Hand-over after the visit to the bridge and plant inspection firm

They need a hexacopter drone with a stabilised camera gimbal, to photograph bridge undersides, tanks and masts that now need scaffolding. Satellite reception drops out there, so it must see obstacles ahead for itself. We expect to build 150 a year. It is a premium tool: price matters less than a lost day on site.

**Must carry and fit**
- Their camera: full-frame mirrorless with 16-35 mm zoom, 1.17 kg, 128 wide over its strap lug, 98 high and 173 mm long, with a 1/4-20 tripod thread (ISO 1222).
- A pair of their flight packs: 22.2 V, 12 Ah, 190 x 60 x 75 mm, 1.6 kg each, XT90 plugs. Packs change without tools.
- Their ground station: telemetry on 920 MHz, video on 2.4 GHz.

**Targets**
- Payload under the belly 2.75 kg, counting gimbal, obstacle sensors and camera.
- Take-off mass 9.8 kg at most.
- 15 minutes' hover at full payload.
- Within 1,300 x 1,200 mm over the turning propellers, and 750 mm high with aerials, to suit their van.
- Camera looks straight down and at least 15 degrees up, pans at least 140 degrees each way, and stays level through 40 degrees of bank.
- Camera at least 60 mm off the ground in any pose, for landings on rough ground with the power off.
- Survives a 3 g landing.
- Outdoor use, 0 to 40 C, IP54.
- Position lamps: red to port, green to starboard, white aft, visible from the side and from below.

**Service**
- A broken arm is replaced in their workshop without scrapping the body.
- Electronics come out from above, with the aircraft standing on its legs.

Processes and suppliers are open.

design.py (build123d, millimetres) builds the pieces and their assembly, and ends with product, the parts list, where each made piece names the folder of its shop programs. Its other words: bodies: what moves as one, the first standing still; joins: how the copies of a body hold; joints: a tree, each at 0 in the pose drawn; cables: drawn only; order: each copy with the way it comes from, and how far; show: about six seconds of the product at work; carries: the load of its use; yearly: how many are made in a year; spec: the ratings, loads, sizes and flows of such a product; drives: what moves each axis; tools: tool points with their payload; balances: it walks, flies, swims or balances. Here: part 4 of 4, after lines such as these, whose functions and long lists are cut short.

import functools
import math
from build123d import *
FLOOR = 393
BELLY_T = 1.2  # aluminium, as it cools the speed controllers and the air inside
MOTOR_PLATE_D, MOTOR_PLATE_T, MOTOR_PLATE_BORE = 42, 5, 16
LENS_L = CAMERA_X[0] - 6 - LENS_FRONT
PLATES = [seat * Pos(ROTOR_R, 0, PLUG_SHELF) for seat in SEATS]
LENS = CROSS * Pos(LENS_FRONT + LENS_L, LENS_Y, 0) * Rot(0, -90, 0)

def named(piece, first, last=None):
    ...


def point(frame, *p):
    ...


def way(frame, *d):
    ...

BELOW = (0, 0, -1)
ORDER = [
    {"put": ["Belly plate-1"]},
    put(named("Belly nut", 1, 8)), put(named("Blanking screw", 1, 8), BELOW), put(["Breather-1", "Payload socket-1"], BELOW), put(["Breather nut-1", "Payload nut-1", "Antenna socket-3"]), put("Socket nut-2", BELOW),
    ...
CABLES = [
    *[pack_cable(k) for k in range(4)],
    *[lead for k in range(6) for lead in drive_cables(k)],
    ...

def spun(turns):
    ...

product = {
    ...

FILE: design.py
    # No axis has a brake: without power, or under a hard knock, the gimbal swings as far as its stop pins
    "drives": [
        *[{"joint": f"rotor {k + 1}", "by": [f"Motor stator-{k + 1}", f"Motor magnets-{k + 1}"], "rated": 0.45, "peak": 0.75, "speed": 48000} for k in range(6)],
        {"joint": "pan", "by": ["Gimbal motor stator-1", "Gimbal motor magnets-1"], "rated": 0.3, "peak": 0.4, "speed": 150},
        {"joint": "roll", "by": ["Gimbal motor stator-2", "Gimbal motor magnets-2"], "rated": 0.3, "peak": 0.4, "speed": 150},
        {"joint": "tilt", "by": ["Tilt motor stator-1", "Tilt motor magnets-1"], "rated": 0.15, "peak": 0.25, "speed": 150},
    ],
    # The belly's payload takes in the sensor box, gimbal and camera that are drawn; the camera carries nothing more
    "tools": [{"on": "Belly plate-1", "at": [0, 0, FLOOR - BELLY_T], "payload_kg": 2.75}, {"on": "Camera lens-1", "at": point(LENS, 0, 0, LENS_L - 4), "payload_kg": 0}],
    "balances": True,
    "carries": [{"on": [tray], "newtons": 16} for tray in named("Battery tray", 1, 2)],
    "cables": CABLES,
    "order": ORDER,
    "show": [
        {"move": {**spun(1), "pan": -70, "tilt": 25}, "seconds": 1.2, "steady": True},
        {"light": True, "seconds": 0.2},
        {"move": {**spun(2), "pan": 95, "roll": 25, "tilt": 10}, "seconds": 1.4, "steady": True},
        {"move": {**spun(3), "pan": 30, "roll": -25, "tilt": 0}, "seconds": 1, "steady": True},
        {"move": {**spun(4), "pan": 0, "roll": 0, "tilt": 20}, "seconds": 0.8, "steady": True},
        {"move": {**spun(5), "tilt": 80}, "seconds": 0.9, "steady": True},
        {"move": {**spun(6), "tilt": 0}, "seconds": 0.9, "steady": True},
    ],
    # loads: a rotor's full thrust, and the payload in a landing of 3 g
    "spec": {"size": [None, None, 683], "grams": 6000, "volts": 22.2, "watts": 1400, "ip": 54, "run_hours": 0.25, "use": "outdoor", "celsius": [0, 40], "rpm": 5500,
             "loads": [{"on": "Motor plate-2", "newtons": 34, "way": way(PLATES[1], 0, 0, 1), "at": point(PLATES[1], 0, 0, MOTOR_PLATE_T)}, {"on": "Gimbal plate-1", "newtons": 81, "way": list(BELOW)}]},
}
